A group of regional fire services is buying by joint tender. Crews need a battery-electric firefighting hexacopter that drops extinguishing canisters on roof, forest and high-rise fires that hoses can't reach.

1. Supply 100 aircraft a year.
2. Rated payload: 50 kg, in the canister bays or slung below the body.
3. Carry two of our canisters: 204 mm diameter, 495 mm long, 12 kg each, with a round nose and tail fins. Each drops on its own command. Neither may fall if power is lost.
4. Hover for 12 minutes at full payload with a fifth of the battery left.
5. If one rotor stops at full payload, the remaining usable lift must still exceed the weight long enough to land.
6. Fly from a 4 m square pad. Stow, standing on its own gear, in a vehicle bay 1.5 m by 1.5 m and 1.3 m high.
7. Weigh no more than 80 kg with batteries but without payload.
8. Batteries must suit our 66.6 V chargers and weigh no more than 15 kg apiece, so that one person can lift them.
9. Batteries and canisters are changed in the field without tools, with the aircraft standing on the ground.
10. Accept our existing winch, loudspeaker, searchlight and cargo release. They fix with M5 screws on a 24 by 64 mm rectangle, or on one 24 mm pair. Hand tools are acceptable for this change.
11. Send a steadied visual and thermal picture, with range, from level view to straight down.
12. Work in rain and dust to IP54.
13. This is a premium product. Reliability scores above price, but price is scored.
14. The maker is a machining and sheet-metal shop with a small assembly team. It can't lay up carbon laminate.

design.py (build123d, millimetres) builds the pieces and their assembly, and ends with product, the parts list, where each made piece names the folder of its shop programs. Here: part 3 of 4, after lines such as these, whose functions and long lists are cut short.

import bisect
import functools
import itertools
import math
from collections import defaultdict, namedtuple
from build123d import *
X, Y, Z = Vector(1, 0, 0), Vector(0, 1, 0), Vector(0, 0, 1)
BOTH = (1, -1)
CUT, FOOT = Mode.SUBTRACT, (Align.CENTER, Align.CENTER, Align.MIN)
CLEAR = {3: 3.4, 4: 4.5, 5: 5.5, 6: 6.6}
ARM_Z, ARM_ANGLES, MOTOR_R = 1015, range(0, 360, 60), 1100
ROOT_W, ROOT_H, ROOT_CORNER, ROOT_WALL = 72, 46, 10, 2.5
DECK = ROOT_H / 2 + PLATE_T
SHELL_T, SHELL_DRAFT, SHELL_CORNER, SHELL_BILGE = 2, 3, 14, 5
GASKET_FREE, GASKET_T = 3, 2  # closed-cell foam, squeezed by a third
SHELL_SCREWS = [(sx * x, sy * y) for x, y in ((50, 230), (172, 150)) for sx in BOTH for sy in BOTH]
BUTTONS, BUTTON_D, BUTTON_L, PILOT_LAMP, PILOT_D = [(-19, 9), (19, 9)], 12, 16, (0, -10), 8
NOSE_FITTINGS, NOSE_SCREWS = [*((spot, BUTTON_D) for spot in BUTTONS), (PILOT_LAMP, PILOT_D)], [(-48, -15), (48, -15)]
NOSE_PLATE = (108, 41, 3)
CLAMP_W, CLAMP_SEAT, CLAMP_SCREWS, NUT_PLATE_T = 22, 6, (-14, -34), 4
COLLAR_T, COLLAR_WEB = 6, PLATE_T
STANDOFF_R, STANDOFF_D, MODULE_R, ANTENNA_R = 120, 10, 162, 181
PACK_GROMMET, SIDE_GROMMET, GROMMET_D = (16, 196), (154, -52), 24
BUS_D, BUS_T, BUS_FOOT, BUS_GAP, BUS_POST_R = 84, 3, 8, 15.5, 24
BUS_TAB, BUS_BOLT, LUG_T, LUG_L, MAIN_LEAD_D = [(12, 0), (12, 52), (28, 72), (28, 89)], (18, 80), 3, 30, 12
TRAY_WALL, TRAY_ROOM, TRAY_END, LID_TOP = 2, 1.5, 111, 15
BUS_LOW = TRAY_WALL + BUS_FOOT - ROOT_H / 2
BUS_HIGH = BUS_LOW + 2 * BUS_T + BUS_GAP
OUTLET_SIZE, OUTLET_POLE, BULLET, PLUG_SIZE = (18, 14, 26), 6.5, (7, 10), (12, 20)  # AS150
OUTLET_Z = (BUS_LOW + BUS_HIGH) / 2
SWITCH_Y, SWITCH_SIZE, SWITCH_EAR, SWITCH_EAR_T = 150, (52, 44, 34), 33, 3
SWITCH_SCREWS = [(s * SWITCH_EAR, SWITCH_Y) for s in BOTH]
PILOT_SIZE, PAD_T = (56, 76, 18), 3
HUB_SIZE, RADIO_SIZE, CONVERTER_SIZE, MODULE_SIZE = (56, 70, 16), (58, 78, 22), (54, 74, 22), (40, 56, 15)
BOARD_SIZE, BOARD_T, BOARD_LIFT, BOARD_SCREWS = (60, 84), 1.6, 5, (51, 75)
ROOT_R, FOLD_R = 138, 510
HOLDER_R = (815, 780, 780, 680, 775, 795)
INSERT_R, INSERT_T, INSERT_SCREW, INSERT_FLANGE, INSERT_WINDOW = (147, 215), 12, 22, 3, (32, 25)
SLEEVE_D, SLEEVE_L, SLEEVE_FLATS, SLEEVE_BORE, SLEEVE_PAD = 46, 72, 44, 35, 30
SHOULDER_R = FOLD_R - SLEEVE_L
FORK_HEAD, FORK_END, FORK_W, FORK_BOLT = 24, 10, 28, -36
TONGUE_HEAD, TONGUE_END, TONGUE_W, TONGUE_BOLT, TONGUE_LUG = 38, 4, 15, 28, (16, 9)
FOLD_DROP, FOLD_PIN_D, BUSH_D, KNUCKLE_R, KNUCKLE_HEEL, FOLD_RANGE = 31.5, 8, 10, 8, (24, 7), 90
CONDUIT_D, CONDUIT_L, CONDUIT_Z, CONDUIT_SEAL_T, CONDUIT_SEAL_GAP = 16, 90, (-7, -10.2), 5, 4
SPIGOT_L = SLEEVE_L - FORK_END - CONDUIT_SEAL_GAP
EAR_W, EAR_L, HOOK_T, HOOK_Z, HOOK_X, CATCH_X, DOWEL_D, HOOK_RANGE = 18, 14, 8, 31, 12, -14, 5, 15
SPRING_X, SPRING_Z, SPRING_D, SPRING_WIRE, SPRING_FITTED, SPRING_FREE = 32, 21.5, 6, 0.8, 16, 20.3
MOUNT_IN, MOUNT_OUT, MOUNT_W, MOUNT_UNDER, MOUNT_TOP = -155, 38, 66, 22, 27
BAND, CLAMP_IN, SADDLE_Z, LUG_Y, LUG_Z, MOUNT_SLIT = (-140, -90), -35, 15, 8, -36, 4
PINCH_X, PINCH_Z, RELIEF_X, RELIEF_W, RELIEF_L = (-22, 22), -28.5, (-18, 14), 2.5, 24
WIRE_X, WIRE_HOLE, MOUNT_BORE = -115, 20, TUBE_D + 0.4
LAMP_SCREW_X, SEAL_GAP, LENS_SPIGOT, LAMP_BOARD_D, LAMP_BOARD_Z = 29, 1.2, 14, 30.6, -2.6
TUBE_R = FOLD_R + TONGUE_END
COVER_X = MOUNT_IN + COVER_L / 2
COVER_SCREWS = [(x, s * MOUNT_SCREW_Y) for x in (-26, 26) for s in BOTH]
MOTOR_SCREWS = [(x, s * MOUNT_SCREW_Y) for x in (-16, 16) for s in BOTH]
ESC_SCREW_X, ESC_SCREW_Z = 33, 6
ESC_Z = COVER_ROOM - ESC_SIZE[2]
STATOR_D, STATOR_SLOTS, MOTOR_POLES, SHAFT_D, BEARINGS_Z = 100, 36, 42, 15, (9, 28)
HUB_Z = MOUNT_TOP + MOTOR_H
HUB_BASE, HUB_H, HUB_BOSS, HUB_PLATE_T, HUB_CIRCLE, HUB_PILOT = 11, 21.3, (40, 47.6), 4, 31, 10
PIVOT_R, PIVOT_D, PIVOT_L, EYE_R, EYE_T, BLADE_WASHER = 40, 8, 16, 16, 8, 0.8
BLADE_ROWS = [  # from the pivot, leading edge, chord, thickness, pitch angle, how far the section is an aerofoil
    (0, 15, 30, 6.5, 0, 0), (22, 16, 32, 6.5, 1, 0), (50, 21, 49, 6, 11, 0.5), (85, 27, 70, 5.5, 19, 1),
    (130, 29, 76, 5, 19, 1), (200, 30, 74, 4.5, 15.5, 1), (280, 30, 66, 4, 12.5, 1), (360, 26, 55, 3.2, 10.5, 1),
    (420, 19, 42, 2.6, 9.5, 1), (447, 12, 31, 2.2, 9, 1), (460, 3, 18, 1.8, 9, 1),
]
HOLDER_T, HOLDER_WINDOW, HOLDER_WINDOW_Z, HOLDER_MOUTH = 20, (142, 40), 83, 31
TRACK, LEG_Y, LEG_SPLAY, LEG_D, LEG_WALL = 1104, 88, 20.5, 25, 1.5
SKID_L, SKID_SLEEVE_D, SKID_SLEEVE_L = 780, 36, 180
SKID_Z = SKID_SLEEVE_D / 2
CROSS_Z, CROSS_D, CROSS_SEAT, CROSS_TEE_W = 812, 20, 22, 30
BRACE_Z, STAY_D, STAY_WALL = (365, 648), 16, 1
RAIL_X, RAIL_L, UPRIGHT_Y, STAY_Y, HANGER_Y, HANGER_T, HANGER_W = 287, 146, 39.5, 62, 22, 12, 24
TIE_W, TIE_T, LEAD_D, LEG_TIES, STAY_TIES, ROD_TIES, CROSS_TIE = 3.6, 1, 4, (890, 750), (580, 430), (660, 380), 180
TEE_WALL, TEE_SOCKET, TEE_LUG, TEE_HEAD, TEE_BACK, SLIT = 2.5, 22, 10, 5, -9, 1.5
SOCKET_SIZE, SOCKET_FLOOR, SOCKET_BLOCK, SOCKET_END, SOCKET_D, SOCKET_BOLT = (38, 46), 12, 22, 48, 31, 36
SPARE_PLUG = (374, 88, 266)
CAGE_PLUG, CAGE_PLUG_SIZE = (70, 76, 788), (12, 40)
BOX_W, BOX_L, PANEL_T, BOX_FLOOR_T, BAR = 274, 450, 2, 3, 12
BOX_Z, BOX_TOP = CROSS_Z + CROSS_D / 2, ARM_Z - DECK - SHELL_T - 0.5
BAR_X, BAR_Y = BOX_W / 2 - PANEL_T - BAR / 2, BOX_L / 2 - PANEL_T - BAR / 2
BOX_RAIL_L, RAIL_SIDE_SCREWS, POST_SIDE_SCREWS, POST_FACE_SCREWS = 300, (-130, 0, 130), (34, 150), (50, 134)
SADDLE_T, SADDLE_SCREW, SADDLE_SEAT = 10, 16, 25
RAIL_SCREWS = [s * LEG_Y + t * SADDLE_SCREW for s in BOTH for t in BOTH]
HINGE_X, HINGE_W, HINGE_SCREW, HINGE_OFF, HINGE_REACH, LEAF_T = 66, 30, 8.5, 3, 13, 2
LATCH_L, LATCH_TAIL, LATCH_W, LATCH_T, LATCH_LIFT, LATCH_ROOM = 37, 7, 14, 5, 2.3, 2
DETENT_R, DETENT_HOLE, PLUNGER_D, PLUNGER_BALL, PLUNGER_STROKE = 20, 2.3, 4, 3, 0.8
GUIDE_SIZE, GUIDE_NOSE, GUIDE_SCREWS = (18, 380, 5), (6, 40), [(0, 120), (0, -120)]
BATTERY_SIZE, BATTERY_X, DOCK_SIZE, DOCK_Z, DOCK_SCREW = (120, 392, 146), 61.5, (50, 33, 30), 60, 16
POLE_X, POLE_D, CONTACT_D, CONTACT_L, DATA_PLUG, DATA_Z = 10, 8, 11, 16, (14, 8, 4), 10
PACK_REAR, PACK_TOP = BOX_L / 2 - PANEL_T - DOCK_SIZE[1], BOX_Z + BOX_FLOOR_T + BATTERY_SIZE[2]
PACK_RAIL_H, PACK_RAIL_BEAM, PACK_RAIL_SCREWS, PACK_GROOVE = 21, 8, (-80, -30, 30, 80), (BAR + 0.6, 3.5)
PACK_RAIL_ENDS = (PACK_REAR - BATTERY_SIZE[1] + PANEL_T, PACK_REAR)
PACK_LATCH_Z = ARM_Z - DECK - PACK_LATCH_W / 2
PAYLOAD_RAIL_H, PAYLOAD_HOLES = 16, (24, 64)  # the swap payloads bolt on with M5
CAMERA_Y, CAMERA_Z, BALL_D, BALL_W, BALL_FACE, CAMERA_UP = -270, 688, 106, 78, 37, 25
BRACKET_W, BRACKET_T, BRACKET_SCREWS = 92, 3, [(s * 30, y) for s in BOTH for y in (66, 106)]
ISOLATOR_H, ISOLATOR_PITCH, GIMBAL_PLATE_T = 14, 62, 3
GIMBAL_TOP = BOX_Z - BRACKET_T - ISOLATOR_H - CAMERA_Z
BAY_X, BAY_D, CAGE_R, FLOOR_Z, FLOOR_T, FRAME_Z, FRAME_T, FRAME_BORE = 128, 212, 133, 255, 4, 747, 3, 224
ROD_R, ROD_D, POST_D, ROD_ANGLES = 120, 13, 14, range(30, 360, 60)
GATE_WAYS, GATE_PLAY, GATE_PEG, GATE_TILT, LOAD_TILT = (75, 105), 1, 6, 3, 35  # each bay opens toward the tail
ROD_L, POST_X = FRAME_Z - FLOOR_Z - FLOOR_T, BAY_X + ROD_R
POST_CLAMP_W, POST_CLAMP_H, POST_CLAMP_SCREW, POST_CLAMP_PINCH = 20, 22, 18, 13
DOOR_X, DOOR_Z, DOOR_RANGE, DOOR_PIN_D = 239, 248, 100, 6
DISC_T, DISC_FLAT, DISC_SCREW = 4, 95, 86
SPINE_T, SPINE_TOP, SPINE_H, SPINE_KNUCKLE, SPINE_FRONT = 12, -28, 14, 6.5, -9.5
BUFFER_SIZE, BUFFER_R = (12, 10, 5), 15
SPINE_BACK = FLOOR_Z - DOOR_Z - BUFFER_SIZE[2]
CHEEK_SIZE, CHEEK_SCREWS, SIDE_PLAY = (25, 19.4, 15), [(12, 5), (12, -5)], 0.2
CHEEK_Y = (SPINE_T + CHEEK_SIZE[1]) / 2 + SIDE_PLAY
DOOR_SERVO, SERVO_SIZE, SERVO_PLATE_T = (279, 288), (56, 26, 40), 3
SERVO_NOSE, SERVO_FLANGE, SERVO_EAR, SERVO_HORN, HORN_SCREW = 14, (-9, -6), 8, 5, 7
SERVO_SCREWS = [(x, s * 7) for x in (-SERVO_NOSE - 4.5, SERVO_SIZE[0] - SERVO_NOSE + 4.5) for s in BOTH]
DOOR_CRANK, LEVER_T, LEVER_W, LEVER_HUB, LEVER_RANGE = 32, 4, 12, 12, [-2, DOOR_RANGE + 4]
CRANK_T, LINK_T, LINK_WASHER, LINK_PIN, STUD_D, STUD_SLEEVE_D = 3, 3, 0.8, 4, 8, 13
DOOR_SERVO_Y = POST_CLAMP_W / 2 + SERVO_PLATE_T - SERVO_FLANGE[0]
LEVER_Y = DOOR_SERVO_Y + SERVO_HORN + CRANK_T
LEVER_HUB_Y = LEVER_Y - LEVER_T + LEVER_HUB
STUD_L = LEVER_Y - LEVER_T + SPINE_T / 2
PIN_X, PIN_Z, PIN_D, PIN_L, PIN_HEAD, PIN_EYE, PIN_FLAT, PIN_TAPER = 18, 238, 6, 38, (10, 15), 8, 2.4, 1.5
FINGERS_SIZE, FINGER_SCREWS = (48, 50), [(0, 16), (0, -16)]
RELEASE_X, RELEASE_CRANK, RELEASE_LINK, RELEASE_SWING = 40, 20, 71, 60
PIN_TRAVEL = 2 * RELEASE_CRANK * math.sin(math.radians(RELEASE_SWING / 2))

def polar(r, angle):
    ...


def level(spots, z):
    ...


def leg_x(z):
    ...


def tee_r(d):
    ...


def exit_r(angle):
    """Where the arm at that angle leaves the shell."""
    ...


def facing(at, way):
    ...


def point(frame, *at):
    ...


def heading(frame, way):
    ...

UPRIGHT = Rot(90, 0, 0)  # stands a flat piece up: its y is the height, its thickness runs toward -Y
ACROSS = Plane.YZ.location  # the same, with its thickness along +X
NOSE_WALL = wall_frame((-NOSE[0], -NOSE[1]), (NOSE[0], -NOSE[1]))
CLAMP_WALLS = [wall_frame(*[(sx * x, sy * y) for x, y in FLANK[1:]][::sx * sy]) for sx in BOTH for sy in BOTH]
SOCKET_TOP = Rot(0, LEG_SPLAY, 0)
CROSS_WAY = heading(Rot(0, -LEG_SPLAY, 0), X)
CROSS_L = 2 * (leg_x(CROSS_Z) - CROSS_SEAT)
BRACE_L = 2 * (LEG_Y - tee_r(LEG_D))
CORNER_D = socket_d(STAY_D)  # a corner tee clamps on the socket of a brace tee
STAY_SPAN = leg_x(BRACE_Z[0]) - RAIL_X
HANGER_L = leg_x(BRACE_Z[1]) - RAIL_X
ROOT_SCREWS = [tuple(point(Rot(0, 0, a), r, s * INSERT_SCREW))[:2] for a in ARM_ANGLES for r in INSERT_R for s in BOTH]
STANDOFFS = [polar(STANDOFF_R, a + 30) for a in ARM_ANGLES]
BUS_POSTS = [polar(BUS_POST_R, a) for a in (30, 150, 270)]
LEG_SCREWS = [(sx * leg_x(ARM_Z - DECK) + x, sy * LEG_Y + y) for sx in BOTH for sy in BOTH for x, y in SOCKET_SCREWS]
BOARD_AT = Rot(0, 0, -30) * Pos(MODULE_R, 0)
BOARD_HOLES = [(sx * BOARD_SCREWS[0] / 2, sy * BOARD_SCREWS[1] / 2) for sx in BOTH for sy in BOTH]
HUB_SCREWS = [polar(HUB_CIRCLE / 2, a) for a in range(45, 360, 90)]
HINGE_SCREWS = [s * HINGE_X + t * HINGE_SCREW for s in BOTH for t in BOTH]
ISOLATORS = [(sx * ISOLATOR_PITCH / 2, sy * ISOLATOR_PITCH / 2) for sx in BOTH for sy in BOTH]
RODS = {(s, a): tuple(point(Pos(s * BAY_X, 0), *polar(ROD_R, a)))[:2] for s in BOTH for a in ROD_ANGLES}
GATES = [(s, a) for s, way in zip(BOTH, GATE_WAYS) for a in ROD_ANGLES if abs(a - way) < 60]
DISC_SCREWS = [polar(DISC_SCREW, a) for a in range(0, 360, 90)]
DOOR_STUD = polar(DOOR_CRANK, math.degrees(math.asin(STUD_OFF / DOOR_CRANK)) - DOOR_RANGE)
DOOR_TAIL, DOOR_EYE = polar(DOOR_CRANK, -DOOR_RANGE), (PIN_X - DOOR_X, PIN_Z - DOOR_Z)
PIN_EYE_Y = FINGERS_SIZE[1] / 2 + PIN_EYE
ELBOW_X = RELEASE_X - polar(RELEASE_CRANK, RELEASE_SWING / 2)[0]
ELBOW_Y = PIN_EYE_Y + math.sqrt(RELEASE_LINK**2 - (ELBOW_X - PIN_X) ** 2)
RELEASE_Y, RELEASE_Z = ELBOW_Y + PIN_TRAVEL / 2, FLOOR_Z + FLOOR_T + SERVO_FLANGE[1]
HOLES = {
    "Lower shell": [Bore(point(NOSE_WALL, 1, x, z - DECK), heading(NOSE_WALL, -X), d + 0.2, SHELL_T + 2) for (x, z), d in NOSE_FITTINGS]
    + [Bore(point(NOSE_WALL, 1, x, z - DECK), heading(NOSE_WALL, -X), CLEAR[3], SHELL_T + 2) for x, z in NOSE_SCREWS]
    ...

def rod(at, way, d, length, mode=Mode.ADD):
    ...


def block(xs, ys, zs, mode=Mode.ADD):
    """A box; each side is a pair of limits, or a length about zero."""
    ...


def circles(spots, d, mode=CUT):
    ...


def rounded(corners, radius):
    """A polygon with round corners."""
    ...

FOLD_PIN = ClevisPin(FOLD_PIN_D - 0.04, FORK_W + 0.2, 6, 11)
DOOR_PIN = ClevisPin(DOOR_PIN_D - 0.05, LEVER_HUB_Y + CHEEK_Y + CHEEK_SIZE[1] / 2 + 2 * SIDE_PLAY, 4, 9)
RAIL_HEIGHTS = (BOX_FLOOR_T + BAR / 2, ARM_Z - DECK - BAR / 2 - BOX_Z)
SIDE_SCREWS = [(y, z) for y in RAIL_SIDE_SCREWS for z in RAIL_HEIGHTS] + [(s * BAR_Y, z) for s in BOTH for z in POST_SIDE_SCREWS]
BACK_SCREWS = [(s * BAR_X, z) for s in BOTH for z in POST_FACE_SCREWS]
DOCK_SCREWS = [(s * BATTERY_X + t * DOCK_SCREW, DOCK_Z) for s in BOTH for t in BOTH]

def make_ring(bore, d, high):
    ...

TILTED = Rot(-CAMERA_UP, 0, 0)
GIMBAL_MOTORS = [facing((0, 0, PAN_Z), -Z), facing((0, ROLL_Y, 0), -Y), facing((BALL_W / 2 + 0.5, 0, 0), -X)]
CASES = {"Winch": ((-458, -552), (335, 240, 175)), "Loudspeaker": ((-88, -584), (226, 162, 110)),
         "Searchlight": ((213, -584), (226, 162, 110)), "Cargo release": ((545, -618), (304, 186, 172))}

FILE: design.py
def make_case(size):
    w, d, h = size
    seam = 0.76 * h
    with BuildPart() as part:
        block(w - 10, d - 10, (0, h))
        fillet(part.edges(), 0.07 * d)
        with BuildSketch(Plane.XY.offset(seam - 6)):
            RectangleRounded(w + 4, d + 6, 14)
            circles([(s * (w / 2 - 14), -d / 2 + 1.5) for s in BOTH], 5)
        extrude(amount=12)
        for s in BOTH:
            for x in (0.25 * w, 0.38 * w):
                block((s * x - 2, s * x + 2), d + 10, (0.1 * h, h - 3))
            block((s * 0.27 * w, s * 0.36 * w), (-d / 2 - 9, 0), (seam - 0.28 * h, seam + 0.12 * h))
            block((s * 0.15 * w, s * 0.19 * w), (-d / 2 - 10, 0), (0.16 * h, 0.56 * h))
            block((s * 0.34 * w, s * 0.36 * w), d, (h - 1.5, h), CUT)
        rod((-0.17 * w, -d / 2 - 5, 0.2 * h), X, 0.11 * h, 0.34 * w)
        block(0.68 * w, (-0.37 * d, -0.35 * d), (h - 1.5, h), CUT)
        with BuildSketch(Plane.XY.offset(seam - 0.5)):  # the lid's seam
            Rectangle(w + 10, d + 8)
            RectangleRounded(w + 1, d + 3, 13, mode=CUT)
            with GridLocations(0.63 * w, 0, 2, 1):
                Rectangle(0.13 * w + 6, 2 * d, mode=CUT)
        extrude(amount=1, mode=CUT)
        rod((0, 6 - d / 2, 0.52 * h), -Y, 18, 5)  # pressure valve
        for s in BOTH:
            rod((s * 0.25 * w, d / 2 + 4, seam), X * s, 12, 0.13 * w)  # hinge
            rod((s * 0.13 * w, -d / 2 - 4, 0.52 * h), X * s, 16, 0.08 * w)  # the handle's pivot
            rod((s * 0.26 * w, -d / 2 - 6, seam + 0.08 * h), X * s, 9, 0.11 * w)  # the catch's pivot
    return part.part


def screw_heads(spots, way, d=6):
    for spot in spots:
        rod(spot, way, d, 1.5)
        rod(spot, way, d / 2.5, 1.5, CUT)


def payload_holes(ys, z, depth):
    """For the payload rails."""
    for x, y in itertools.product((-PAYLOAD_HOLES[0] / 2, PAYLOAD_HOLES[0] / 2), ys):
        rod((x, y, z), Z, CLEAR[5], depth, CUT)


def make_winch():
    with BuildPart() as part:
        extrude(Plane.YZ * rounded([(-50, 0), (50, 0), (50, 104), (-10, 104), (-50, 76)], 8), 66, both=True)
        block(112, (-42, 38), (10, 110), CUT)
        block(84, (-50, -40), (40, 52), CUT)
        rod((-66, 0, 62), X, 30, 132)
        for x in (-48, 44):
            rod((x, 0, 62), X, 74, 4)
        extrude(Plane.YZ.offset(66) * rounded([(-40, 4), (44, 4), (44, 92), (-14, 92), (-40, 72)], 10), 44)
        rod((-66, 0, 62), -X, 50, 8)
        screw_heads([(s * 61, -50, z) for s in BOTH for z in (22, 62)], -Y, 5)
        payload_holes([s * PAYLOAD_HOLES[1] / 2 for s in BOTH], 0, 10)
    return part.part


def make_winch_hook():
    with BuildPart() as part:
        with BuildSketch():
            SlotOverall(104, 62)
        extrude(amount=30)
        fillet(part.edges().group_by(Axis.Z)[-1], 10)
        block(46, 16, (22, 30), CUT)
    return part.part


def make_loudspeaker():
    with BuildPart() as part:
        for mode, less, back in ((Mode.ADD, 0, 30), (CUT, 6, 10)):
            for y, w, h in ((-56, 120, 80), (-20, 84, 64), (back, 58, 54)):
                with BuildSketch(Plane.XZ.offset(-y)), Locations((0, 40)):
                    RectangleRounded(w - less, h - less, 18)
            loft(ruled=True, mode=mode)
        rod((0, -44, 40), Y, 42, 60)
        rod((0, 28, 40), Y, 56, 30)
        with BuildSketch(Plane.XZ.offset(-36)), Locations((0, 42)):
            RectangleRounded(88, 84, 20)
            RectangleRounded(76, 72, 14, mode=CUT)
        extrude(amount=-14)
        rod((-42, 43, 40), X, 12, 84)
        block(34, (30, 56), (82, 106))
        screw_heads([(0, 30, 94)], -Y)
        payload_holes([43], 77, 29)
    return part.part


def make_searchlight():
    with BuildPart() as part:
        block(74, (-44, 30), (0, 78))
        fillet(part.edges().filter_by(Axis.Y), 14)
        for x in (-18, 18):
            for z in (21, 57):
                rod((x, -44, z), -Y, 34, 6)
                rod((x, -50, z), Y, 28, 5, CUT)
        with Locations((0, 20, 78)), GridLocations(6, 0, 8, 1):
            Box(3, 20, 8, mode=CUT)
        rod((-44, 8, 36), X, 26, 116)
        rod((70, 8, 24), X, 48, 54)
        with Locations(*[facing((x, 8, 24), X) for x in (84, 108)]):
            add(make_ring(46, 50, 1.5), mode=CUT)
        screw_heads([(0, -44, 39)], -Y, 8)
        for s in BOTH:  # for the payload rails
            rod((124, 8 + s * PAYLOAD_HOLES[0] / 2, 24), -X, CLEAR[5], 12, CUT)
    return part.part


def make_cargo_release():
    with BuildPart() as part:
        with BuildSketch(Plane.XY.offset(66)):
            RectangleRounded(256, 150, 4)
            with Locations((-64, 0), (64, 0)):
                RectangleRounded(84, 104, 30, mode=CUT)
        extrude(amount=24)
        for s in BOTH:
            block((s * 58, s * 106), (-74, -40), (0, 66))
            block((s * 58, s * 106), (-40, 60), (0, 50))
        block(50, (56, 88), (84, 98))
        block(42, (-68, 56), (90, 94))
        screw_heads(level([(s * x, t * 66) for s in BOTH for t in BOTH for x in (78, 118)], 90) + level([(-16, -61), (16, -61)], 94), Z)
        screw_heads([(0, -75, 78)], -Y, 11)
        screw_heads([(s * x, -74, z) for s in BOTH for x in (66, 98) for z in (10, 38)], -Y, 4)
        payload_holes([s * PAYLOAD_HOLES[1] / 2 for s in BOTH], 66, 28)
    return part.part


# Where each copy sits, what carries it, and the order in which it is fitted
# Every metal thread without a lock nut gets medium threadlocker, and dowels and bushes retaining compound

PLACES, BODIES, JOINS = defaultdict(list), defaultdict(list, frame=[]), []
JOINTS, STOPS, LOOPS, FOLLOWERS, BENDS, DRIVES, SPRINGS, CABLES = [], [], [], [], [], [], [], []


class Stage:
    """A bench on which copies go together in order; places and ways are in its own frame."""

    def __init__(self, name, frame=Location(), body="frame"):
        self.name, self.frame, self.body, self.steps = name, frame, body, []

    def copy(self, piece, at=Location(), body=None):
        PLACES[piece].append(self.frame * at)
        name = f"{piece}-{len(PLACES[piece])}"
        BODIES[body or self.body].append(name)
        return name

    def step(self, names, way=None, travel=40):
        self.steps.append({"put": names} | ({"from": heading(self.frame, way), "travel": travel} if way else {}))

    def path(self, *moves):
        """The last step's way, from its place outward."""
        self.steps[-1]["path"] = [heading(self.frame, move) for move in moves]

    def tilt(self, at, toward, angle):
        """The last step's copies leave their place by leaning their tops that way first."""
        self.steps[-1]["turn"] = {"at": point(self.frame, at), "axis": heading(self.frame, Z.cross(toward)), "angle": angle}

    def put(self, piece, at=Location(), way=None, travel=40, body=None, **joins):
        name = self.copy(piece, at, body)
        self.step([name], way, travel)
        JOINS.extend([name, other, how] for how, other in joins.items())
        return name

    def screws(self, piece, spots, way, body=None):
        """Screws or nuts that bear on the spots and come from way."""
        travel = int(piece.rpartition("x")[2]) + 1 if " screw M" in piece else 12
        self.step([self.copy(piece, facing(spot, way), body) for spot in spots], way, travel)

    def take(self, other, way=None, travel=60):
        self.steps.append({"group": other.name, "steps": other.steps})
        self.step(["@" + other.name], way, travel)

    def at(self, frame, body=None):
        """The same bench, seen from another frame."""
        view = Stage(self.name, self.frame * frame, body or self.body)
        view.steps = self.steps
        return view

    def aside(self, name, body=None):
        return Stage(name, self.frame, body or self.body)

    def joint(self, name, moves, at, axis, limits=None, kind="hinge", on=None, **more):
        JOINTS.append({"name": name, "type": kind, "on": on or self.body, "moves": moves, "at": point(self.frame, *at),
                       "axis": heading(self.frame, axis)} | ({"range": limits} if limits else {}) | more)


def stop(joint, at, *between):
    STOPS.append({"joint": joint, "at": at, "between": between})


def drive(joint, by, rated, peak, speed):
    DRIVES.append({"joint": joint, "by": by, "rated": rated, "peak": peak, "speed": speed, "brake": False})


def fit_busbar(bench):
    bar = bench.put("Busbar")
    bench.put("Cable lug", Pos(*BUS_BOLT, BUS_T + LUG_T / 2), Z)
    bench.screws("Button screw M6x12", [(*BUS_BOLT, 0)], -Z)
    bench.screws("Hex nut M6", [(*BUS_BOLT, BUS_T + LUG_T)], Z)
    return bar

def fit_lower_deck(deck):
    floor = -ROOT_H / 2
    deck.put("Lower plate", Pos(0, 0, -DECK))
    for piece, (x, y) in (("Grommet", SIDE_GROMMET), ("Pack grommet", PACK_GROMMET)):
        for s in BOTH:
            deck.put(piece, Pos(s * x, y, -DECK), Z, 10)
    shell = deck.put("Lower shell", way=-Z, travel=70)
    deck.screws("Button screw M3x5", level(SHELL_SCREWS, -DECK - SHELL_T), -Z)
    for wall in CLAMP_WALLS:
        deck.at(wall).put("Nut plate", Pos(-SHELL_T - NUT_PLATE_T, 0, 0) * ACROSS, Z, glue=shell)
    nose, behind = deck.at(NOSE_WALL), -SHELL_T - NOSE_PLATE[2]
    nose.put("Nose plate", Pos(behind, 0, -DECK) * ACROSS, Z)
    nose.screws("Button screw M3x6", [(0, x, z - DECK) for x, z in NOSE_SCREWS], X)
    for piece, nut, spots in (("Push button", "Button nut", BUTTONS), ("Pilot lamp", "Lamp nut", [PILOT_LAMP])):
        for x, z in spots:
            nose.put(piece, facing((0, x, z - DECK), X), X)
            nose.put(nut, facing((behind, x, z - DECK), -X), -X, 22)
    for angle in (0, 180):
        for s in BOTH:
            deck.put("Leg socket", Rot(0, 0, angle) * Pos(leg_x(ARM_Z - DECK), s * LEG_Y, -DECK) * SOCKET_TOP.inverse(), -Z)
    deck.screws("Button screw M5x12", level(LEG_SCREWS, floor), Z)
    deck.step([deck.copy("Standoff", Pos(x, y, floor)) for x, y in STANDOFFS], Z)
    deck.screws("Button screw M4x10", level(STANDOFFS, -DECK), -Z)
    deck.put("Busbar tray", way=Z)
    deck.step([deck.copy("Busbar foot", Pos(x, y, floor + TRAY_WALL)) for x, y in BUS_POSTS], Z)
    bus = deck.aside("busbars")
    minus = fit_busbar(bus.at(Pos(0, 0, BUS_LOW)))
    sockets = [bus.at(Rot(0, 0, angle)).put("Arm socket", Pos(BUS_D / 2, 0, OUTLET_Z), Z, solder=minus) for angle in ARM_ANGLES]
    upper = bus.aside("plus bar")
    plus = fit_busbar(upper.at(Pos(0, 0, BUS_HIGH) * Rot(0, 180, 0)))
    bus.take(upper, Z)
    JOINS.extend([socket, plus, "solder"] for socket in sockets)
    for x, y in BUS_POSTS:
        bus.put("Busbar spacer", Pos(x, y, BUS_LOW + BUS_T), Vector(x, y).normalized())
    deck.take(bus, Z)
    deck.put("Busbar lid", way=Z)
    deck.screws("Nylon screw M4x50", level(BUS_POSTS, LID_TOP), Z)
    deck.screws("Lock nut M4", level(BUS_POSTS, -DECK), -Z)
    deck.put("Main switch", Pos(0, SWITCH_Y, floor), Z)
    deck.screws("Button screw M3x6", level(SWITCH_SCREWS, floor + SWITCH_EAR_T), Z)


def cross_bolt(stage, x):
    stage.screws("Cap screw M4x50", [(x, -SLEEVE_FLATS / 2, 0)], -Y)
    stage.screws("Lock nut M4", [(x, SLEEVE_FLATS / 2, 0)], Y)


def fit_arm_root(arm, n, angle):
    bench = arm.aside(f"root {n}")
    root = bench.put("Arm root", Pos(ROOT_R, 0, 0))
    outer = bench.put("Root insert", Pos(INSERT_R[1] - INSERT_T / 2, 0, 0) * ACROSS, -X, 100, glue=root)
    inner = bench.put("Mouth insert", Pos(ROOT_R, 0, 0) * ACROSS, -X, glue=root)
    bench.put("Root collar", Pos(exit_r(angle) + 1 - COLLAR_T, 0, 0) * ACROSS, -X, 150, glue=root)
    # The dowels locate the inserts while the glue sets, and take the arm's shear of 7 kN into each plate
    for r, insert in zip(INSERT_R, (inner, outer)):
        for s in BOTH:
            bench.put("Root dowel", facing((r, 0, s * DECK), Z * -s), Z * s, 15, press=insert)
    hinge = bench.at(Pos(FOLD_R, 0, 0))
    hinge.put("Conduit seal", Pos(SPIGOT_L - SLEEVE_L, 0, 0) * ACROSS, X, glue=root)
    fork = hinge.put("Hinge fork", way=X, travel=80, glue=root)
    cross_bolt(hinge, FORK_BOLT)
    hinge.put("Latch dowel", Pos(CATCH_X, EAR_W / 2, HOOK_Z) * UPRIGHT, Y, press=fork)
    arm.take(bench, Z, 80)


def fit_outer_arm(arm, n):
    body, hook_body = f"arm {n}", f"hook {n}"
    bench = arm.aside(f"outer arm {n}", body)
    tube = bench.put("Arm tube", Pos(TUBE_R, 0, 0))
    hinge = bench.at(Pos(FOLD_R, 0, 0))
    tongue = hinge.put("Hinge tongue", way=-X, travel=80, glue=tube)
    cross_bolt(hinge, TONGUE_BOLT)
    hinge.put("Fold bush", Pos(0, TONGUE_W / 2, -FOLD_DROP) * UPRIGHT, Y, press=tongue)

    tip = bench.at(Pos(MOTOR_R, 0, 0))
    mount = tip.put("Motor mount", way=X, travel=200, clamp=tube)
    tip.put("Wire bush", Pos(WIRE_X, 0, MOUNT_TOP), Z, press=mount)
    tip.screws("Cap screw M4x16", [(x, LUG_Y, PINCH_Z) for x in PINCH_X], Y)
    lamp = tip.aside(f"lamp {n}").at(Pos(MOUNT_OUT, 0, 0) * ACROSS)
    lens = lamp.put("Lamp lens")
    lamp.put("Lamp board", Pos(0, 0, LAMP_BOARD_Z), -Z, glue=lens)
    lamp.put("Lamp seal", Pos(0, 0, -SEAL_GAP / 2), -Z)
    tip.take(lamp, X)
    for s in BOTH:
        tip.screws("Lamp screw", [(LAMP_SCREW_X, s * SLEEVE_FLATS / 2, 0)], Y * s)
    pot = tip.aside(f"controller {n}").at(Pos(COVER_X, 0, MOUNT_TOP))
    pot.put("Controller cover")
    pot.put("Motor controller", Pos(0, 0, ESC_Z), -Z)  # bedded in heat paste
    for t in BOTH:
        pot.screws("Button screw M3x16", [(s * ESC_SCREW_X, t * MOUNT_W / 2, ESC_SCREW_Z) for s in BOTH], Y * t)
    tip.take(pot, Z)
    tip.screws("Cap screw M3x12", [(COVER_X + x, y, MOUNT_UNDER) for x, y in COVER_SCREWS], -Z)
    motor = tip.at(Pos(0, 0, MOUNT_TOP))
    unit = [motor.copy("Motor stator"), motor.copy("Motor bell", body=f"rotor {n}")]
    motor.step([*unit, motor.copy("Motor winding"), *(motor.copy("Motor bearing", Pos(0, 0, z)) for z in BEARINGS_Z)], Z)
    tip.screws("Cap screw M4x12", level(MOTOR_SCREWS, MOUNT_UNDER), -Z)
    tip.joint(f"rotor {n}", f"rotor {n}", (0, 0, HUB_Z), Z if n % 2 else -Z)
    drive(f"rotor {n}", unit, 12, 17, 3500 * 6)

    arm.take(bench, X)
    fold = arm.at(Pos(FOLD_R, 0, -FOLD_DROP))
    fold.put("Fold pin", Pos(0, FORK_W / 2, 0) * UPRIGHT, Y)
    fold.put("Fold clip", Pos(0, FORK_W / 2 - FOLD_PIN.grip, 0) * UPRIGHT * Rot(0, 0, 90), -Z, 15)
    to_window = Y * -round(math.sin(2 * math.radians(ARM_ANGLES[n - 1]))) * 15
    for s in (-1, 1):  # the sprung bullets grip, and a hand pulls them out
        arm.put("Arm plug", Pos(BUS_D / 2 + OUTLET_SIZE[0], 0, OUTLET_Z + s * OUTLET_POLE), press=f"Arm socket-{n}")
        arm.path(X * (BULLET[1] + 1), to_window + Z, Z * 2 * ROOT_H)
    latch = arm.at(Pos(FOLD_R, 0, 0), body)
    spring = latch.put("Latch spring", Pos(SPRING_X, 0, SPRING_Z), Z)
    hook = latch.put("Latch hook", Pos(HOOK_X, HOOK_T / 2, HOOK_Z) * UPRIGHT, Z, body=hook_body)
    latch.put("Latch dowel", Pos(HOOK_X, EAR_W / 2, HOOK_Z) * UPRIGHT, Y, press=tongue)
    latch.joint(f"latch {n}", hook_body, (HOOK_X, 0, HOOK_Z), Y, [0, HOOK_RANGE])
    stop(f"latch {n}", 0, hook, f"Latch dowel-{n}")
    stop(f"latch {n}", HOOK_RANGE, hook, tongue)
    SPRINGS.append({"copy": spring, "from": [body, point(latch.frame, SPRING_X, 0, SPRING_Z)],
                    "to": [hook_body, point(latch.frame, SPRING_X, 0, SPRING_Z + SPRING_FITTED)]})
    fold.joint(f"fold {n}", body, (0, 0, 0), Y, [0, FOLD_RANGE], after={f"latch {n}": HOOK_RANGE}, holds_by=[hook, f"Latch dowel-{n}"])
    for end in (0, FOLD_RANGE):
        stop(f"fold {n}", end, tongue, f"Hinge fork-{n}")


def fit_propeller(arm, n, angle):
    hub = arm.at(Pos(MOTOR_R, 0, HUB_Z), f"rotor {n}")
    boss = hub.put("Rotor hub", way=Z)
    for side, s in zip("ab", BOTH):
        name, pivot = f"blade {n}{side}", hub.at(Pos(0, s * PIVOT_R, HUB_BASE))
        pivot.put("Blade washer", way=Z)
        leaf = pivot.copy("Blade CCW" if n % 2 else "Blade CW", Pos(0, 0, BLADE_WASHER + EYE_T / 2) * Rot(0, 0, 180), name)
        pivot.step([leaf, pivot.copy("Blade bush", Pos(0, 0, BLADE_WASHER), name)], Z)
        washer = pivot.put("Blade washer", Pos(0, 0, BLADE_WASHER + EYE_T), Z)
        pivot.put("Blade wave washer", Pos(0, 0, 2 * BLADE_WASHER + EYE_T), Z)
        pivot.joint(name, name, (0, 0, EYE_T / 2), Z * -s, [0, 180], holds_by=[washer, leaf])
    hub.put("Hub plate", Pos(0, 0, HUB_H), Z)
    hub.screws("Button screw M5x35", level(HUB_SCREWS, HUB_H + HUB_PLATE_T), Z)
    hub.step([hub.copy("Blade screw", Pos(0, s * PIVOT_R, HUB_H + HUB_PLATE_T)) for s in BOTH], Z)
    mouth = 1 if 90 < angle < 270 else -1
    foam = arm.at(Pos(HOLDER_R[n - 1], 0, 0), f"arm {n}")
    foam.put("Blade holder", Rot(0, 0, 90 - 90 * mouth) * Pos(-HOLDER_T / 2, 0, 0) * ACROSS, body=f"holder {n}")
    foam.path(X * (HOLDER_FREE - HOLDER_R[n - 1]), Y * -mouth * 120)
    foam.joint(f"holder {n}", f"holder {n}", (0, 0, 0), -X, [0, HOLDER_R[n - 1] - HOLDER_FREE], "slide", loose=True)


def fit_avionics(deck):
    plate = deck.put("Top plate", Pos(0, 0, ROOT_H / 2), Z)
    deck.screws("Cap screw M5x16", level(ROOT_SCREWS, DECK), Z)
    deck.screws("Button screw M4x10", level(STANDOFFS, DECK), Z)
    top = deck.at(Pos(0, 0, DECK))
    pad = top.put("Damping pad", way=Z, glue=plate)
    top.put("Flight controller", Pos(0, 0, PAD_T), Z, glue=pad)
    # The light units stick on double-sided foam tape and peel off for changing
    for piece, angle in MODULE_ANGLES.items():
        top.put(piece, Rot(0, 0, angle) * Pos(MODULE_R, 0, 0), Z, glue=plate)
    # The two antennas give the heading; the compass backs them up from the nose, 100 from the nearest twisted motor pair
    top.put("Compass", Pos(0, -MODULE_R, HUB_SIZE[2]), Z, glue="Bus hub-1")
    for s in BOTH:
        top.put("Satellite antenna", Pos(s * ANTENNA_R, 0, 0), Z, glue=plate)
    board = top.at(BOARD_AT)
    board.step([board.copy("Board spacer", Pos(x, y)) for x, y in BOARD_HOLES], Z)
    board.put("Payload board", Pos(0, 0, BOARD_LIFT), Z)
    board.screws("Button screw M3x10", level(BOARD_HOLES, BOARD_LIFT + BOARD_T), Z)


def fit_canopy(deck):
    lid = deck.aside("canopy")
    canopy = lid.put("Canopy")
    lid.put("Rim gasket", Pos(0, 0, DECK + GASKET_T - GASKET_FREE), -Z, glue=canopy)
    deck.take(lid, Z, 100)
    for wall in CLAMP_WALLS:
        deck.at(wall).put("Canopy clamp", way=X)
        deck.at(wall).screws("Button screw M4x12", [(CLAMP_SEAT, 0, z) for z in CLAMP_SCREWS], X)


def fit_latch(pivot, name, piece, kit, keeper, axis, limits=None):
    """A latch on a shoulder screw; shut, its sprung plunger sits in a hole of the keeper, and a finger turns it out with 9 N."""
    detent, tab = f"{name} detent", pivot.aside(name, name).at(Pos(0, 0, LATCH_LIFT))
    pivot.put(f"{kit} spacer", way=Z)
    latch, seat = tab.put(piece), tab.at(Pos(HOLES[piece][0].at[0], 0, 0))
    plunger, nose = seat.copy("Plunger"), seat.copy("Plunger nose", body=detent)
    seat.step([plunger, nose], -Z, 10)
    JOINS.append([plunger, latch, "press"])
    pivot.take(tab)
    pivot.path(Z * 3, X * 15, Z * 40)
    pivot.put(f"{kit} wave washer", Pos(0, 0, LATCH_LIFT + LATCH_T), Z)
    pivot.put(f"{kit} screw", Pos(0, 0, SHOULDERS[f"{kit} screw"][1]), Z)
    pivot.joint(name, name, (0, 0, 0), axis, limits, holds_by=[nose, keeper])
    seat.joint(detent, detent, (0, 0, 0), Z, [0, PLUNGER_STROKE], "slide")
    FOLLOWERS.append({"joint": detent, "between": [nose, keeper], "toward": -1})
    return latch


def fit_battery_box(craft):
    box, deck = craft.at(Pos(0, 0, BOX_Z)), ARM_Z - ROOT_H / 2
    for s in BOTH:
        craft.put("Pack rail", Pos(s * BATTERY_X - BAR / 2, 0, ARM_Z - DECK) * ACROSS, -Z)
        craft.screws("Button screw M4x12", [(s * BATTERY_X, y, deck) for y in PACK_RAIL_SCREWS], Z)
    bench = box.aside("battery box")
    bench.put("Box floor")
    bench.put("Battery guide", Pos(0, 0, BOX_FLOOR_T), Z)
    bench.screws("Button screw M3x8", level(GUIDE_SCREWS, 0), -Z)
    for s in BOTH:
        bench.put("Box rail", Pos(s * BAR_X, 0, RAIL_HEIGHTS[0]), Z)
        for t in BOTH:
            bench.put("Box post", Pos(s * BAR_X, t * BAR_Y, BOX_FLOOR_T), Z)
            bench.screws("Button screw M4x10", [(s * BAR_X, t * BAR_Y, 0)], -Z)
        side = bench.at(Rot(0, 0, 90 - 90 * s))
        side.put("Box side", Pos(BOX_W / 2 - PANEL_T, 0, 0) * ACROSS, X)
        bench.put("Box rail", Pos(s * BAR_X, 0, RAIL_HEIGHTS[1]), Z)
        side.screws("Button screw M4x10", [(BOX_W / 2, y, z) for y, z in SIDE_SCREWS], X)
    bench.put("Box back", Pos(0, BOX_L / 2, 0) * UPRIGHT, Y)
    for s in BOTH:
        dock = bench.at(Pos(s * BATTERY_X, BOX_L / 2 - PANEL_T, DOCK_Z))
        dock.step([dock.copy("Battery dock"), *(dock.copy("Dock contact", facing((t * POLE_X, -DOCK_SIZE[1], 0), Y)) for t in BOTH)], -Y)
    bench.screws("Button screw M4x10", [(x, BOX_L / 2, z) for x, z in BACK_SCREWS + DOCK_SCREWS], Y)
    for t in BOTH:
        bearer = bench.at(Pos(0, t * PAYLOAD_HOLES[1] / 2, -PAYLOAD_RAIL_H))
        bearer.put("Payload rail", Pos(0, BAR / 2, 0) * UPRIGHT, -Z)
        bearer.screws("Cap screw M5x30", [(s * BAR_X, 0, 0) for s in BOTH], -Z)
    box.take(bench, -Z)
    craft.screws("Button screw M4x12", [(s * BAR_X, y, deck) for s in BOTH for y in RAIL_SCREWS], Z)
    for n, s in enumerate(BOTH, 1):
        bearer = craft.aside(f"bearer {n}").at(Pos(0, s * LEG_Y, CROSS_Z))
        tube = bearer.put("Cross tube", facing((-CROSS_L / 2, 0, 0), X))
        for angle in (0, 180):
            end = bearer.at(Rot(0, 0, angle))
            end.put("Cross tee", Pos(leg_x(CROSS_Z), 0, 0) * SOCKET_TOP.inverse() * Rot(0, 0, 180), X, glue=tube)
        craft.take(bearer, -Z)
        for t in BOTH:
            box.put("Tube saddle", Pos(t * BAR_X - SADDLE_T / 2, s * LEG_Y, 0) * ACROSS, -Z)
            box.screws("Cap screw M4x35", [(t * BAR_X, s * LEG_Y + u * SADDLE_SCREW, -SADDLE_SEAT) for u in BOTH], -Z)


def fit_box_door(craft):
    box = craft.at(Pos(0, 0, BOX_Z))
    bench = box.aside("box door", "box door")
    axis, front = (0, -BOX_L / 2 - HINGE_OFF, -HINGE_OFF), -BOX_L / 2 + PANEL_T
    door = bench.put("Box door", Pos(0, front, 0) * UPRIGHT)
    for s in BOTH:
        hinge = bench.at(Pos(s * HINGE_X, *axis[1:]))
        hinge.step([hinge.copy("Floor leaf", body="frame"), hinge.copy("Door leaf")], -Y)
    bench.screws("Button screw M3x10", [(x, -BOX_L / 2 - LEAF_T, HINGE_REACH - HINGE_OFF) for x in HINGE_SCREWS], -Y)
    bench.screws("Lock nut M3", [(x, front, HINGE_REACH - HINGE_OFF) for x in HINGE_SCREWS], Y)
    box.take(bench, -Y, 110)
    box.screws("Button screw M3x5", [(x, axis[1] + HINGE_REACH, -LEAF_T) for x in HINGE_SCREWS], -Z)
    for n, s in enumerate(BOTH, 1):
        pivot = box.at(Pos(s * BAR_X, front, POST_FACE_SCREWS[1]) * UPRIGHT * Rot(0, 0, 90 + 90 * s))
        latch = fit_latch(pivot, f"turn latch {n}", "Turn latch", "Latch", door, Z * s)
    box.joint("box door", "box door", axis, X, [0, 90], after=UNLATCHED, holds_by=[latch, door])
    stop("box door", 90, door, "Camera bracket-1")


def pinch_tee(stage, tee_copy, d, tube, z=0):
    piece, _, n = tee_copy.rpartition("-")
    seat = stage.at(stage.frame.inverse() * PLACES[piece][int(n) - 1])
    seat.screws("Cap screw M4x14", [(TEE_HEAD, tee_r(d) + TEE_LUG / 2, z)], X)
    JOINS.append([tee_copy, tube, "clamp"])


def tee_at(at, branch, ring):
    return Plane(at, x_dir=branch, z_dir=ring).location


def fit_landing_gear(side, n):
    """One side: two legs, their skid and braces, and the stays that carry the cage."""
    gear, up = side.aside(f"gear {n}"), heading(SOCKET_TOP.inverse(), Z)
    post = gear.put("Cage post", Pos(POST_X, 0, FLOOR_Z + FLOOR_T))
    rails, braces = [], []
    for z, way in zip(BRACE_Z, (-Z, Z)):
        clamp = gear.put("Post clamp", Pos(POST_X, 0, z), way, 140)
        if way.Z > 0:
            gear.screws("Cap screw M4x16", [(POST_X, POST_CLAMP_W / 2, z)], Y)
        else:
            face = POST_CLAMP_W / 2 + SERVO_PLATE_T
            gear.put("Servo plate", Pos(POST_X, face, z) * UPRIGHT, Y)
            gear.screws("Cap screw M4x16", [(POST_X, face, z)], Y)
            gear.screws("Cap screw M4x12", [(POST_X + POST_CLAMP_SCREW, face, z)], Y)
        rails.append(gear.put("Stay rail", Pos(RAIL_X, RAIL_L / 2, z) * UPRIGHT, Y, 100, clamp=clamp))
        gear.screws("Cap screw M4x20", [(RAIL_X + POST_CLAMP_PINCH, 0, z + POST_CLAMP_H / 2)], Z)
    corners, stay_tees = [], []
    for s in BOTH:
        gear.put("Hanger", Pos(RAIL_X, s * HANGER_Y + HANGER_T / 2, BRACE_Z[1]) * UPRIGHT, Y * s, 70)
        for piece, end, y, way, span in (("Upright stay", "Stay tee", UPRIGHT_Y, Z, BRACE_Z[1] - BRACE_Z[0]),
                                         ("Level stay", "Corner tee", STAY_Y, X, STAY_SPAN)):
            stay = gear.aside(f"{piece.lower()} {n}{'ab'[s < 0]}").at(Pos(RAIL_X, s * y, BRACE_Z[0]))
            tube, ring = stay.put(piece, facing(way * tee_r(STAY_D), way)), Y if way.Z else -Y
            near = stay.put("Stay tee", tee_at((0, 0, 0), way, ring), -way, glue=tube)
            far = stay.put(end, tee_at(way * span, -way, ring), way, glue=tube)
            gear.take(stay, Y * s)
            stay_tees += [(near, rails[0])] + ([(far, rails[1])] if way.Z else [])
        corners.append(far)
    for piece, z in zip(("Lower brace", "Upper brace"), BRACE_Z):
        braces.append(gear.put(piece, Pos(leg_x(z), BRACE_L / 2, z) * UPRIGHT, Y, 160))
    for copy, tube in stay_tees:
        pinch_tee(gear, copy, STAY_D, tube)
    for z, rail in zip(BRACE_Z, rails):
        for s in BOTH:
            gear.put("Rail plug", facing((RAIL_X, s * RAIL_L / 2, z), Y * s), Y * s, 12, press=rail)
    bolts = [(RAIL_X + HANGER_L, s * HANGER_Y) for s in BOTH]
    gear.screws("Cap screw M4x30", level(bolts, BRACE_Z[1] + HANGER_W / 2), Z)
    gear.screws("Lock nut M4", level(bolts, BRACE_Z[1] - HANGER_W / 2), -Z)
    legs, feet = [], []
    for s, corner in zip(BOTH, corners):
        tees = [gear.put("Brace tee", tee_at((leg_x(z), s * LEG_Y, z), Y * -s, up * s), Y * s, glue=b) for z, b in zip(BRACE_Z, braces)]
        pinch_tee(gear, corner, CORNER_D, tees[0])
        foot = Vector(TRACK / 2, s * LEG_Y, SKID_Z)
        legs.append(gear.put("Leg", Pos(foot + up * tee_r(LEG_D)) * SOCKET_TOP.inverse(), up, 720))
        for copy in tees:
            pinch_tee(gear, copy, LEG_D, legs[-1])
        feet.append(gear.put("Foot tee", tee_at(foot, up, Y), -up, glue=legs[-1]))
    skid = gear.put("Skid", Pos(TRACK / 2, SKID_L / 2, SKID_Z) * UPRIGHT, Y, 520)
    for s, copy in zip(BOTH, feet):
        pinch_tee(gear, copy, LEG_D, skid)
        end = Vector(TRACK / 2, s * SKID_L / 2, SKID_Z)
        gear.put("Skid sleeve", facing(end, Y * -s), Y * s, 200, glue=skid)
        gear.put("Skid plug", facing(end, Y * s), Y * s, press=skid)
    side.take(gear, -up, 240)
    for s, leg in zip(BOTH, legs):
        bolt = Vector(leg_x(ARM_Z - DECK), s * LEG_Y, ARM_Z - DECK) - up * SOCKET_BOLT
        side.screws("Button screw M4x40", [bolt + Y * s * SOCKET_D / 2], Y * s)
        side.screws("Lock nut M4", [bolt - Y * s * SOCKET_D / 2], Y * -s)
        rear = point(side.frame, 0, s).Y > 0
        pinch_tee(side, f"Cross tee-{n + (0 if rear else 2)}", LEG_D, leg, CROSS_WAY.Z * CROSS_SEAT)


def fit_servo(mount, name, crank_piece, angle, way):
    """A servo whose output is along the frame's Z, and its crank at that angle; the servo comes from way, the crank from Z."""
    arm = mount.at(Rot(0, 0, angle), name)
    unit = [mount.copy("Servo case"), arm.copy("Servo output")]
    mount.step(unit, way, 45)
    mount.screws("Button screw M3x6", level(SERVO_SCREWS, SERVO_FLANGE[way.Z > 0]), way)
    arm.put(crank_piece, Pos(0, 0, SERVO_HORN), Z, 15)
    arm.screws("Button screw M3x6", [(s * HORN_SCREW, 0, SERVO_HORN + CRANK_T) for s in BOTH], Z)
    drive(name, unit, 3, 6, 300)


def fit_cage(craft):
    """With its doors unpinned, its two plugs parted and the four post screws out, the cage slides out tailward for a swap payload."""
    cage = craft.aside("cage")
    cage.put("Cage floor", Pos(0, 0, FLOOR_Z))
    cage.put("Finger block", Pos(0, 0, PIN_Z), -Z)
    cage.screws("Button screw M5x16", level(FINGER_SCREWS, FLOOR_Z + FLOOR_T), Z)
    for n, s in enumerate(BOTH, 1):
        mount = cage.at(tee_at((s * RELEASE_X, RELEASE_Y, RELEASE_Z), X * s, -Z))
        fit_servo(mount, f"release {n}", "Release crank", 180 - s * RELEASE_SWING / 2, -Z)
    for angle in (0, 180):
        for s in BOTH:
            cheek = cage.at(Rot(0, 0, angle) * Pos(DOOR_X, s * CHEEK_Y, 0))
            cheek.put("Door cheek", Pos(0, 0, DOOR_Z), -Z)
            cheek.screws("Countersunk screw M4x12", level(CHEEK_SCREWS, FLOOR_Z + FLOOR_T), Z)
    fixed = [spot for key, spot in RODS.items() if key not in GATES]
    cage.step([cage.copy("Guide rod", Pos(x, y, FLOOR_Z + FLOOR_T)) for x, y in fixed], Z)
    cage.screws("Button screw M5x16", level(fixed, FLOOR_Z), -Z)
    cage.put("Cage frame", Pos(0, 0, FRAME_Z), Z)
    cage.screws("Button screw M5x16", level(fixed, FRAME_Z + FRAME_T), Z)
    craft.take(cage, Y, 300)
    posts = [(s * POST_X, 0) for s in BOTH]
    craft.screws("Button screw M5x16", level(posts, FRAME_Z + FRAME_T), Z)
    craft.screws("Countersunk screw M5x16", level(posts, FLOOR_Z), -Z)


def fit_gate_rods(craft):
    for n, (s, angle) in enumerate(GATES, 1):
        foot = craft.at(Pos(*RODS[s, angle], FLOOR_Z + FLOOR_T))
        bench = foot.aside(f"gate rod {n}")
        bench.put("Gate rod")
        bench.put("Gate peg", Pos(0, 0, ROD_L - GATE_PLAY + GATE_PEG), Z)
        foot.take(bench)
        foot.tilt(Z * (ROD_L + FRAME_T / 2), Vector(polar(-1, angle)), GATE_TILT)
        foot.path(-Z * (GATE_PEG + 2), Y * 40)
        foot.screws("Thumb screw M5x16", [(0, 0, -FLOOR_T)], -Z)


def fit_release(craft, n, s):
    """The crank draws the pin out of the door's eye."""
    name, bar, pin = f"release {n}", f"release link {n}", f"release pin {n}"
    elbow, eye = Vector(s * ELBOW_X, ELBOW_Y, RELEASE_Z - SERVO_HORN - CRANK_T), Vector(s * PIN_X, PIN_EYE_Y, PIN_Z + PIN_FLAT)
    craft.put("Release pin", tee_at((s * PIN_X, FINGERS_SIZE[1] / 2, PIN_Z), -X, Y), Y, 40, pin)
    craft.put("Link washer", facing(elbow, -Z), -Z, 10, name)
    craft.put("Link washer", Pos(eye), Y, 15, pin)
    craft.put("Release link", tee_at(eye + Z * LINK_WASHER, Vector(elbow.X - eye.X, elbow.Y - eye.Y), Z), Y, 15, bar)
    craft.screws("Link screw", [elbow - Z * LINK_PIN], -Z, name)
    craft.put("Link screw", Pos(eye + Z * LINK_PIN), body=pin)
    craft.path(Z * 30, Vector(-2 * s * PIN_X, -1.5 * ROD_R))
    craft.joint(name, name, (s * RELEASE_X, RELEASE_Y, RELEASE_Z), Z * -s, [0, RELEASE_SWING])
    craft.joint(bar, bar, elbow, Z, on=name)
    craft.joint(pin, pin, (s * PIN_X, 0, PIN_Z), Y, [0, PIN_TRAVEL], "slide")
    LOOPS.append({"between": [bar, pin], "at": eye, "axis": Z})


def fit_door(side, n):
    """The servo's lever lifts the empty door shut (0.5 N m), the release pin locks it, and the lever swings clear. Hinge and pin
    then carry the canister, and the door falls free when the pin is drawn."""
    name, body, bar, lever = f"door servo {n}", f"door {n}", f"door link {n}", f"door lever {n}"
    door = side.aside(body, body)
    spine = door.put("Door spine", Pos(DOOR_X, SPINE_T / 2, DOOR_Z) * UPRIGHT)
    discs = door.at(Pos(BAY_X, 0, DOOR_Z + SPINE_TOP))
    buffer = door.put("Door buffer", Pos(DOOR_X, 0, DOOR_Z) * Rot(0, DOOR_RANGE, 0) * Pos(BUFFER_R, 0, SPINE_BACK), X, glue=spine)
    disc = discs.put("Door disc", way=Z)
    discs.put("Nose seat", Pos(0, 0, DISC_T), Z, glue=disc)
    discs.step([discs.copy("Door spacer", Pos(0, s * DISC_SCREW, -SPINE_H)) for s in BOTH], -Z)
    discs.put("Door ring", Pos(0, 0, -SPINE_H - DISC_T), -Z)
    discs.screws("Button screw M4x30", level(DISC_SCREWS, DISC_T), Z)
    discs.screws("Lock nut M4", level(DISC_SCREWS, -SPINE_H - DISC_T), -Z)
    side.take(door, -Z)
    lifter = side.aside(lever, lever).at(Pos(DOOR_X, LEVER_Y, DOOR_Z) * UPRIGHT)
    lifter.put("Door lever")
    stud = lifter.put("Door stud", Pos(*DOOR_STUD, LEVER_T), Z)
    sleeve = lifter.put("Stud sleeve", Pos(*DOOR_STUD, LEVER_T + STUD_L - SPINE_T), Z, glue=stud)
    BENDS.append([sleeve, spine])  # the lever goes 2 degrees past shut, and the sleeve presses the door on its stop
    lifter.screws("Countersunk screw M4x12", [(*DOOR_STUD, 0)], -Z)
    side.take(lifter, Y)
    head = LEVER_HUB_Y + SIDE_PLAY
    side.put("Door pin", Pos(DOOR_X, head, DOOR_Z) * UPRIGHT, Y, 70)
    side.put("Door clip", Pos(DOOR_X, head - DOOR_PIN.grip, DOOR_Z) * UPRIGHT * Rot(0, 0, 180), X, 30)
    shaft = Vector(DOOR_SERVO[0], DOOR_SERVO_Y, DOOR_SERVO[1])
    fit_servo(side.at(tee_at(shaft, Z, Y)), name, "Door crank", 90 + DOOR_RANGE, Z)
    eye, elbow = (Vector(x + DOOR_TAIL[0], LEVER_Y, z + DOOR_TAIL[1]) for x, z in ((DOOR_X, DOOR_Z), DOOR_SERVO))
    for spot, carrier in ((eye, lever), (elbow, name)):
        side.put("Link washer", facing(spot, Y), Y, 10, carrier)
    side.put("Door link", tee_at(eye + Y * LINK_WASHER, elbow - eye, Y), Y, 15, bar)
    for spot, carrier in ((eye, lever), (elbow, name)):
        side.screws("Link screw", [spot + Y * LINK_PIN], Y, carrier)
    hinge = (DOOR_X, 0, DOOR_Z)
    side.joint(name, name, shaft, -Y, LEVER_RANGE)
    side.joint(bar, bar, elbow, Y, on=name)
    side.joint(lever, lever, hinge, -Y, LEVER_RANGE)
    LOOPS.append({"between": [bar, lever], "at": point(side.frame, eye), "axis": Y})
    side.joint(body, body, hinge, -Y, [0, DOOR_RANGE], after={name: LEVER_RANGE[1], f"release {n}": RELEASE_SWING},
               holds_by=[f"Release pin-{n}", spine])
    stop(body, 0, spine, "Finger block-1")
    stop(body, DOOR_RANGE, buffer, "Cage floor-1")


def fit_camera(craft):
    ball, top = craft.aside("camera").at(Pos(0, CAMERA_Y, CAMERA_Z)), GIMBAL_TOP + ISOLATOR_H
    chain = ["frame", "camera pan", "camera roll", "camera tilt"]
    unit = [ball.copy("Gimbal base"), ball.copy("Pan arm", body=chain[1]), ball.copy("Roll yoke", body=chain[2]),
            ball.copy("Camera ball", TILTED, chain[3]), ball.copy("Camera core", TILTED, chain[3])]
    limits = [[-150, 150], [-40, 40], [-90 - CAMERA_UP, 30 - CAMERA_UP]]
    for on, name, seat, limit in zip(chain, chain[1:], GIMBAL_MOTORS, limits):
        motor = [ball.copy("Gimbal stator", seat, on), ball.copy("Gimbal rotor", seat, name)]
        ball.joint(name, name, seat.position, heading(seat, Z), limit, on=on)
        drive(name, motor, 0.1, 0.2, 60)
        unit += motor
    ball.step(unit)
    ball.step([ball.copy("Isolator", Pos(x, y, top)) for x, y in ISOLATORS], Z)
    ball.put("Camera bracket", Pos(0, 0, top), Z)
    ball.screws("Countersunk screw M3x8", level(ISOLATORS, top + BRACKET_T), Z)
    craft.take(ball, -Z)
    craft.screws("Button screw M3x6", [(x, CAMERA_Y + y, BOX_Z - BRACKET_T) for x, y in BRACKET_SCREWS], -Z)


def load_canister(craft, n, s):
    """With the aircraft on its skids and the door shut and pinned, it goes in nose first through the gate and is stood up on its seat."""
    body, way = f"canister {n}", Vector(polar(1, GATE_WAYS[n - 1]))
    seat = craft.at(Pos(s * BAY_X, 0, DOOR_Z + SPINE_TOP + DISC_T))
    seat.step([seat.copy(piece, Rot(0, 0, 35 * (n - 1)), body) for piece in ("Canister", "Canister tail")])
    seat.tilt(way * 25 + Z * 100, way, LOAD_TILT)
    seat.path(way * 30 + Z * 45, way * 500)
    # It falls freely between the rods, with 11 of room all round
    seat.joint(f"drop {n}", body, (0, 0, 0), -Z, [0, DROP], "slide", comes_out=True, holds_by="load",
               after={f"door servo {n}": LEVER_RANGE[1], f"release {n}": RELEASE_SWING, f"door {n}": DOOR_RANGE})

def load_batteries(craft):
    for n, s in enumerate(BOTH, 1):
        name, at = f"battery {n}", (s * BATTERY_X, PACK_REAR, BOX_Z + BOX_FLOOR_T)
        pack = craft.put("Battery", Pos(at), -Y, 430, name)
        pivot = craft.at(Pos(s * BATTERY_X, PACK_RAIL_ENDS[0], PACK_LATCH_Z) * UPRIGHT * Rot(0, 0, -90))
        latch = fit_latch(pivot, f"pack latch {n}", "Pack latch", "Pack", pack, Z, [-90, 90])
        for end in (-90, 90):
            stop(f"pack latch {n}", end, latch, "Lower plate-1")
        craft.joint(name, name, at, -Y, [0, 420], "slide", comes_out=True, holds_by=[latch, pack],
                    after=UNLATCHED | {"box door": 90, f"pack latch {n}": 90})


def on_leg(s, t, z):
    """On a leg's axis; X points to the other leg of that side."""
    return tee_at((s * leg_x(z), t * LEG_Y, z), Y * -t, heading(Rot(0, -s * LEG_SPLAY, 0), Z))


def on_cross_tube(s, t, x=CROSS_TIE):
    return tee_at((s * x, t * LEG_Y, CROSS_Z), Y * -t, X * s)


def on_stay(s, z):
    return tee_at((s * RAIL_X, -s * UPRIGHT_Y, z), X * -s, Z)


def on_rod(s, z):
    x, y = polar(ROD_R, ROD_ANGLES[2])
    return tee_at((s * (BAY_X + x), y, z), Y, Z)


def tie_leads(craft):
    """Each tie goes round the nearest copy of its tube."""
    ties = [("Leg", on_leg(s, t, z)) for s in BOTH for t in BOTH for z in LEG_TIES if (s, t, z) != (-1, -1, LEG_TIES[1])]
    ties += [("Cross tube", on_cross_tube(s, t)) for s, t in ((1, 1), (-1, 1), (-1, -1))]
    ties += [("Upright stay", on_stay(s, z)) for s in BOTH for z in STAY_TIES]
    ties += [("Guide rod", on_rod(s, z)) for s in BOTH for z in ROD_TIES]
    for tube, place in ties:
        off_axis = [math.hypot(*tuple((at.inverse() * place).position)[:2]) for at in PLACES[tube]]
        craft.put(f"{tube} tie", place, tie=f"{tube}-{off_axis.index(min(off_axis)) + 1}")
        craft.steps[-1]["in_place"] = "tied"


def lay_out_payloads(craft):
    offsets = {"Winch": (-92, 32), "Loudspeaker": (0, 0), "Searchlight": (-12, 4), "Cargo release": (-12, -6)}
    for piece, ((x, y), size) in CASES.items():
        case = craft.put({"Winch": "Winch case", "Cargo release": "Release case"}.get(piece, "Small case"), Pos(x, y), Z)
        lid = craft.at(Pos(x, y, size[2]))
        lid.put(piece, Pos(offsets[piece]), Z, rests=case)
        if piece == "Winch":
            lid.steps[-1]["put"].append(lid.copy("Winch rope", Pos(offsets[piece]) * facing((-44, 0, 62), X)))
            lid.put("Winch hook", Pos(86, 56) * Rot(0, 0, 30), Z, rests=case)


MODULE_ANGLES = {"Radio": 30, "Power module": 90, "Backup converter": 150, "Payload converter": 210, "Bus hub": 270}
UNLATCHED = {"turn latch 1": 180, "turn latch 2": 180}
SHOULDERS = {  # shoulder diameter and length, thread and its length, head diameter and height
    "Blade screw": (PIVOT_D, PIVOT_L, 6, 9, 13, 3), "Link screw": (LINK_PIN, LINK_PIN, 3, 4, 7, 2.5), "Latch screw": (5, 8, 4, 7, 9, 3),
    "Pack screw": (8, 8, 6, 9, 12, 3),
}
HOLDER_FREE = MOTOR_R - BLADE_ROWS[-1][0] - PIVOT_R - 7
DROP = DOOR_Z + SPINE_TOP  # as far as a canister can fall while the aircraft stands
BODY = Pos(0, 0, ARM_Z)


def assemble():
    craft = Stage("aircraft")
    deck = craft.at(BODY)
    arms = [(deck.at(Rot(0, 0, angle)), n, angle) for n, angle in enumerate(ARM_ANGLES, 1)]
    sides = [(craft, 1), (craft.at(Rot(0, 0, 180)), 2)]
    fit_lower_deck(deck)
    for arm in arms:
        fit_arm_root(*arm)
    deck.screws("Button screw M5x16", level(ROOT_SCREWS, -DECK), -Z)
    fit_battery_box(craft)
    fit_avionics(deck)
    for side in sides:
        fit_landing_gear(*side)
    fit_cage(craft)
    for side in sides:
        fit_door(*side)
    for n, s in enumerate(BOTH, 1):
        fit_release(craft, n, s)
        craft.put("Cage plug", facing((s * CAGE_PLUG[0], *CAGE_PLUG[1:]), X * s), Y)
    fit_camera(craft)
    tie_leads(craft)
    craft.put("Spare plug", Pos(SPARE_PLUG), -Z)
    for arm, n, _ in arms:
        fit_outer_arm(arm, n)
    fit_canopy(deck)
    for arm in arms:
        fit_propeller(*arm)
    load_batteries(craft)
    fit_box_door(craft)
    for n, s in enumerate(BOTH, 1):
        load_canister(craft, n, s)
    fit_gate_rods(craft)
    lay_out_payloads(craft)
    return craft.steps


# Cables


def run(frame, body, *spots):
    """Points of a cable on one body; a spot is x, y, z and perhaps the way the cable runs there."""
    return [(body, point(frame, *s[:3]), heading(frame, s[3]) if len(s) > 3 else None) for s in spots]


def wire(d, colour, *runs):
    spots = [s for r in runs for s in r]
    chords = [(b[1] - a[1]).normalized() for a, b in zip(spots, spots[1:])]
    ways = [a + b for a, b in zip(chords[:1] + chords, chords + chords[-1:])]
    CABLES.append({"d": d, "finish": f"{colour} rubber",
                   "through": [[body, at, (free if way is None else way).normalized()] for (body, at, way), free in zip(spots, ways)]})


def helix(start, height, r, phase, lead, turns):
    return [(*(Vector(start + k * lead / 4, *polar(r, phase + 90 * k)) + Z * height), Vector(lead, *polar(2 * math.pi * r, phase + 90 * k + 90)))
            for k in range(round(4 * turns) + 1)]


def along_arm(arm, body, y, z):
    """A lead at y, z in its bundle: twisted in the root, under the cross bolts and through the conduit, then in a loose coil.
    The folding arm draws 36 of the coil's 73, and the stiff conduit pushes it back as the arm is raised."""
    twist = helix(ROOT_R + 60, CONDUIT_Z[0] + 1, math.hypot(y, z), math.degrees(math.atan2(-z, -y)), 100, 2.5)
    return (run(arm, "frame", (ROOT_R, -y, CONDUIT_Z[0] + 1 - z, X), *twist) + over_fold(arm, body, y, z)
            + run(arm, body, *helix(FOLD_R + CONDUIT_L + 20, 0, 12, 12 * y - 90, 105, 3)))


def over_fold(arm, body, y=0, z=0):
    start, (inner, outer) = SHOULDER_R + SPIGOT_L, CONDUIT_Z
    return (run(arm, "frame", (start, y, inner + z, X))
            + run(arm, body, (FOLD_R + TONGUE_BOLT, y, outer + z, X), (start + CONDUIT_L, y, outer + z, X)))
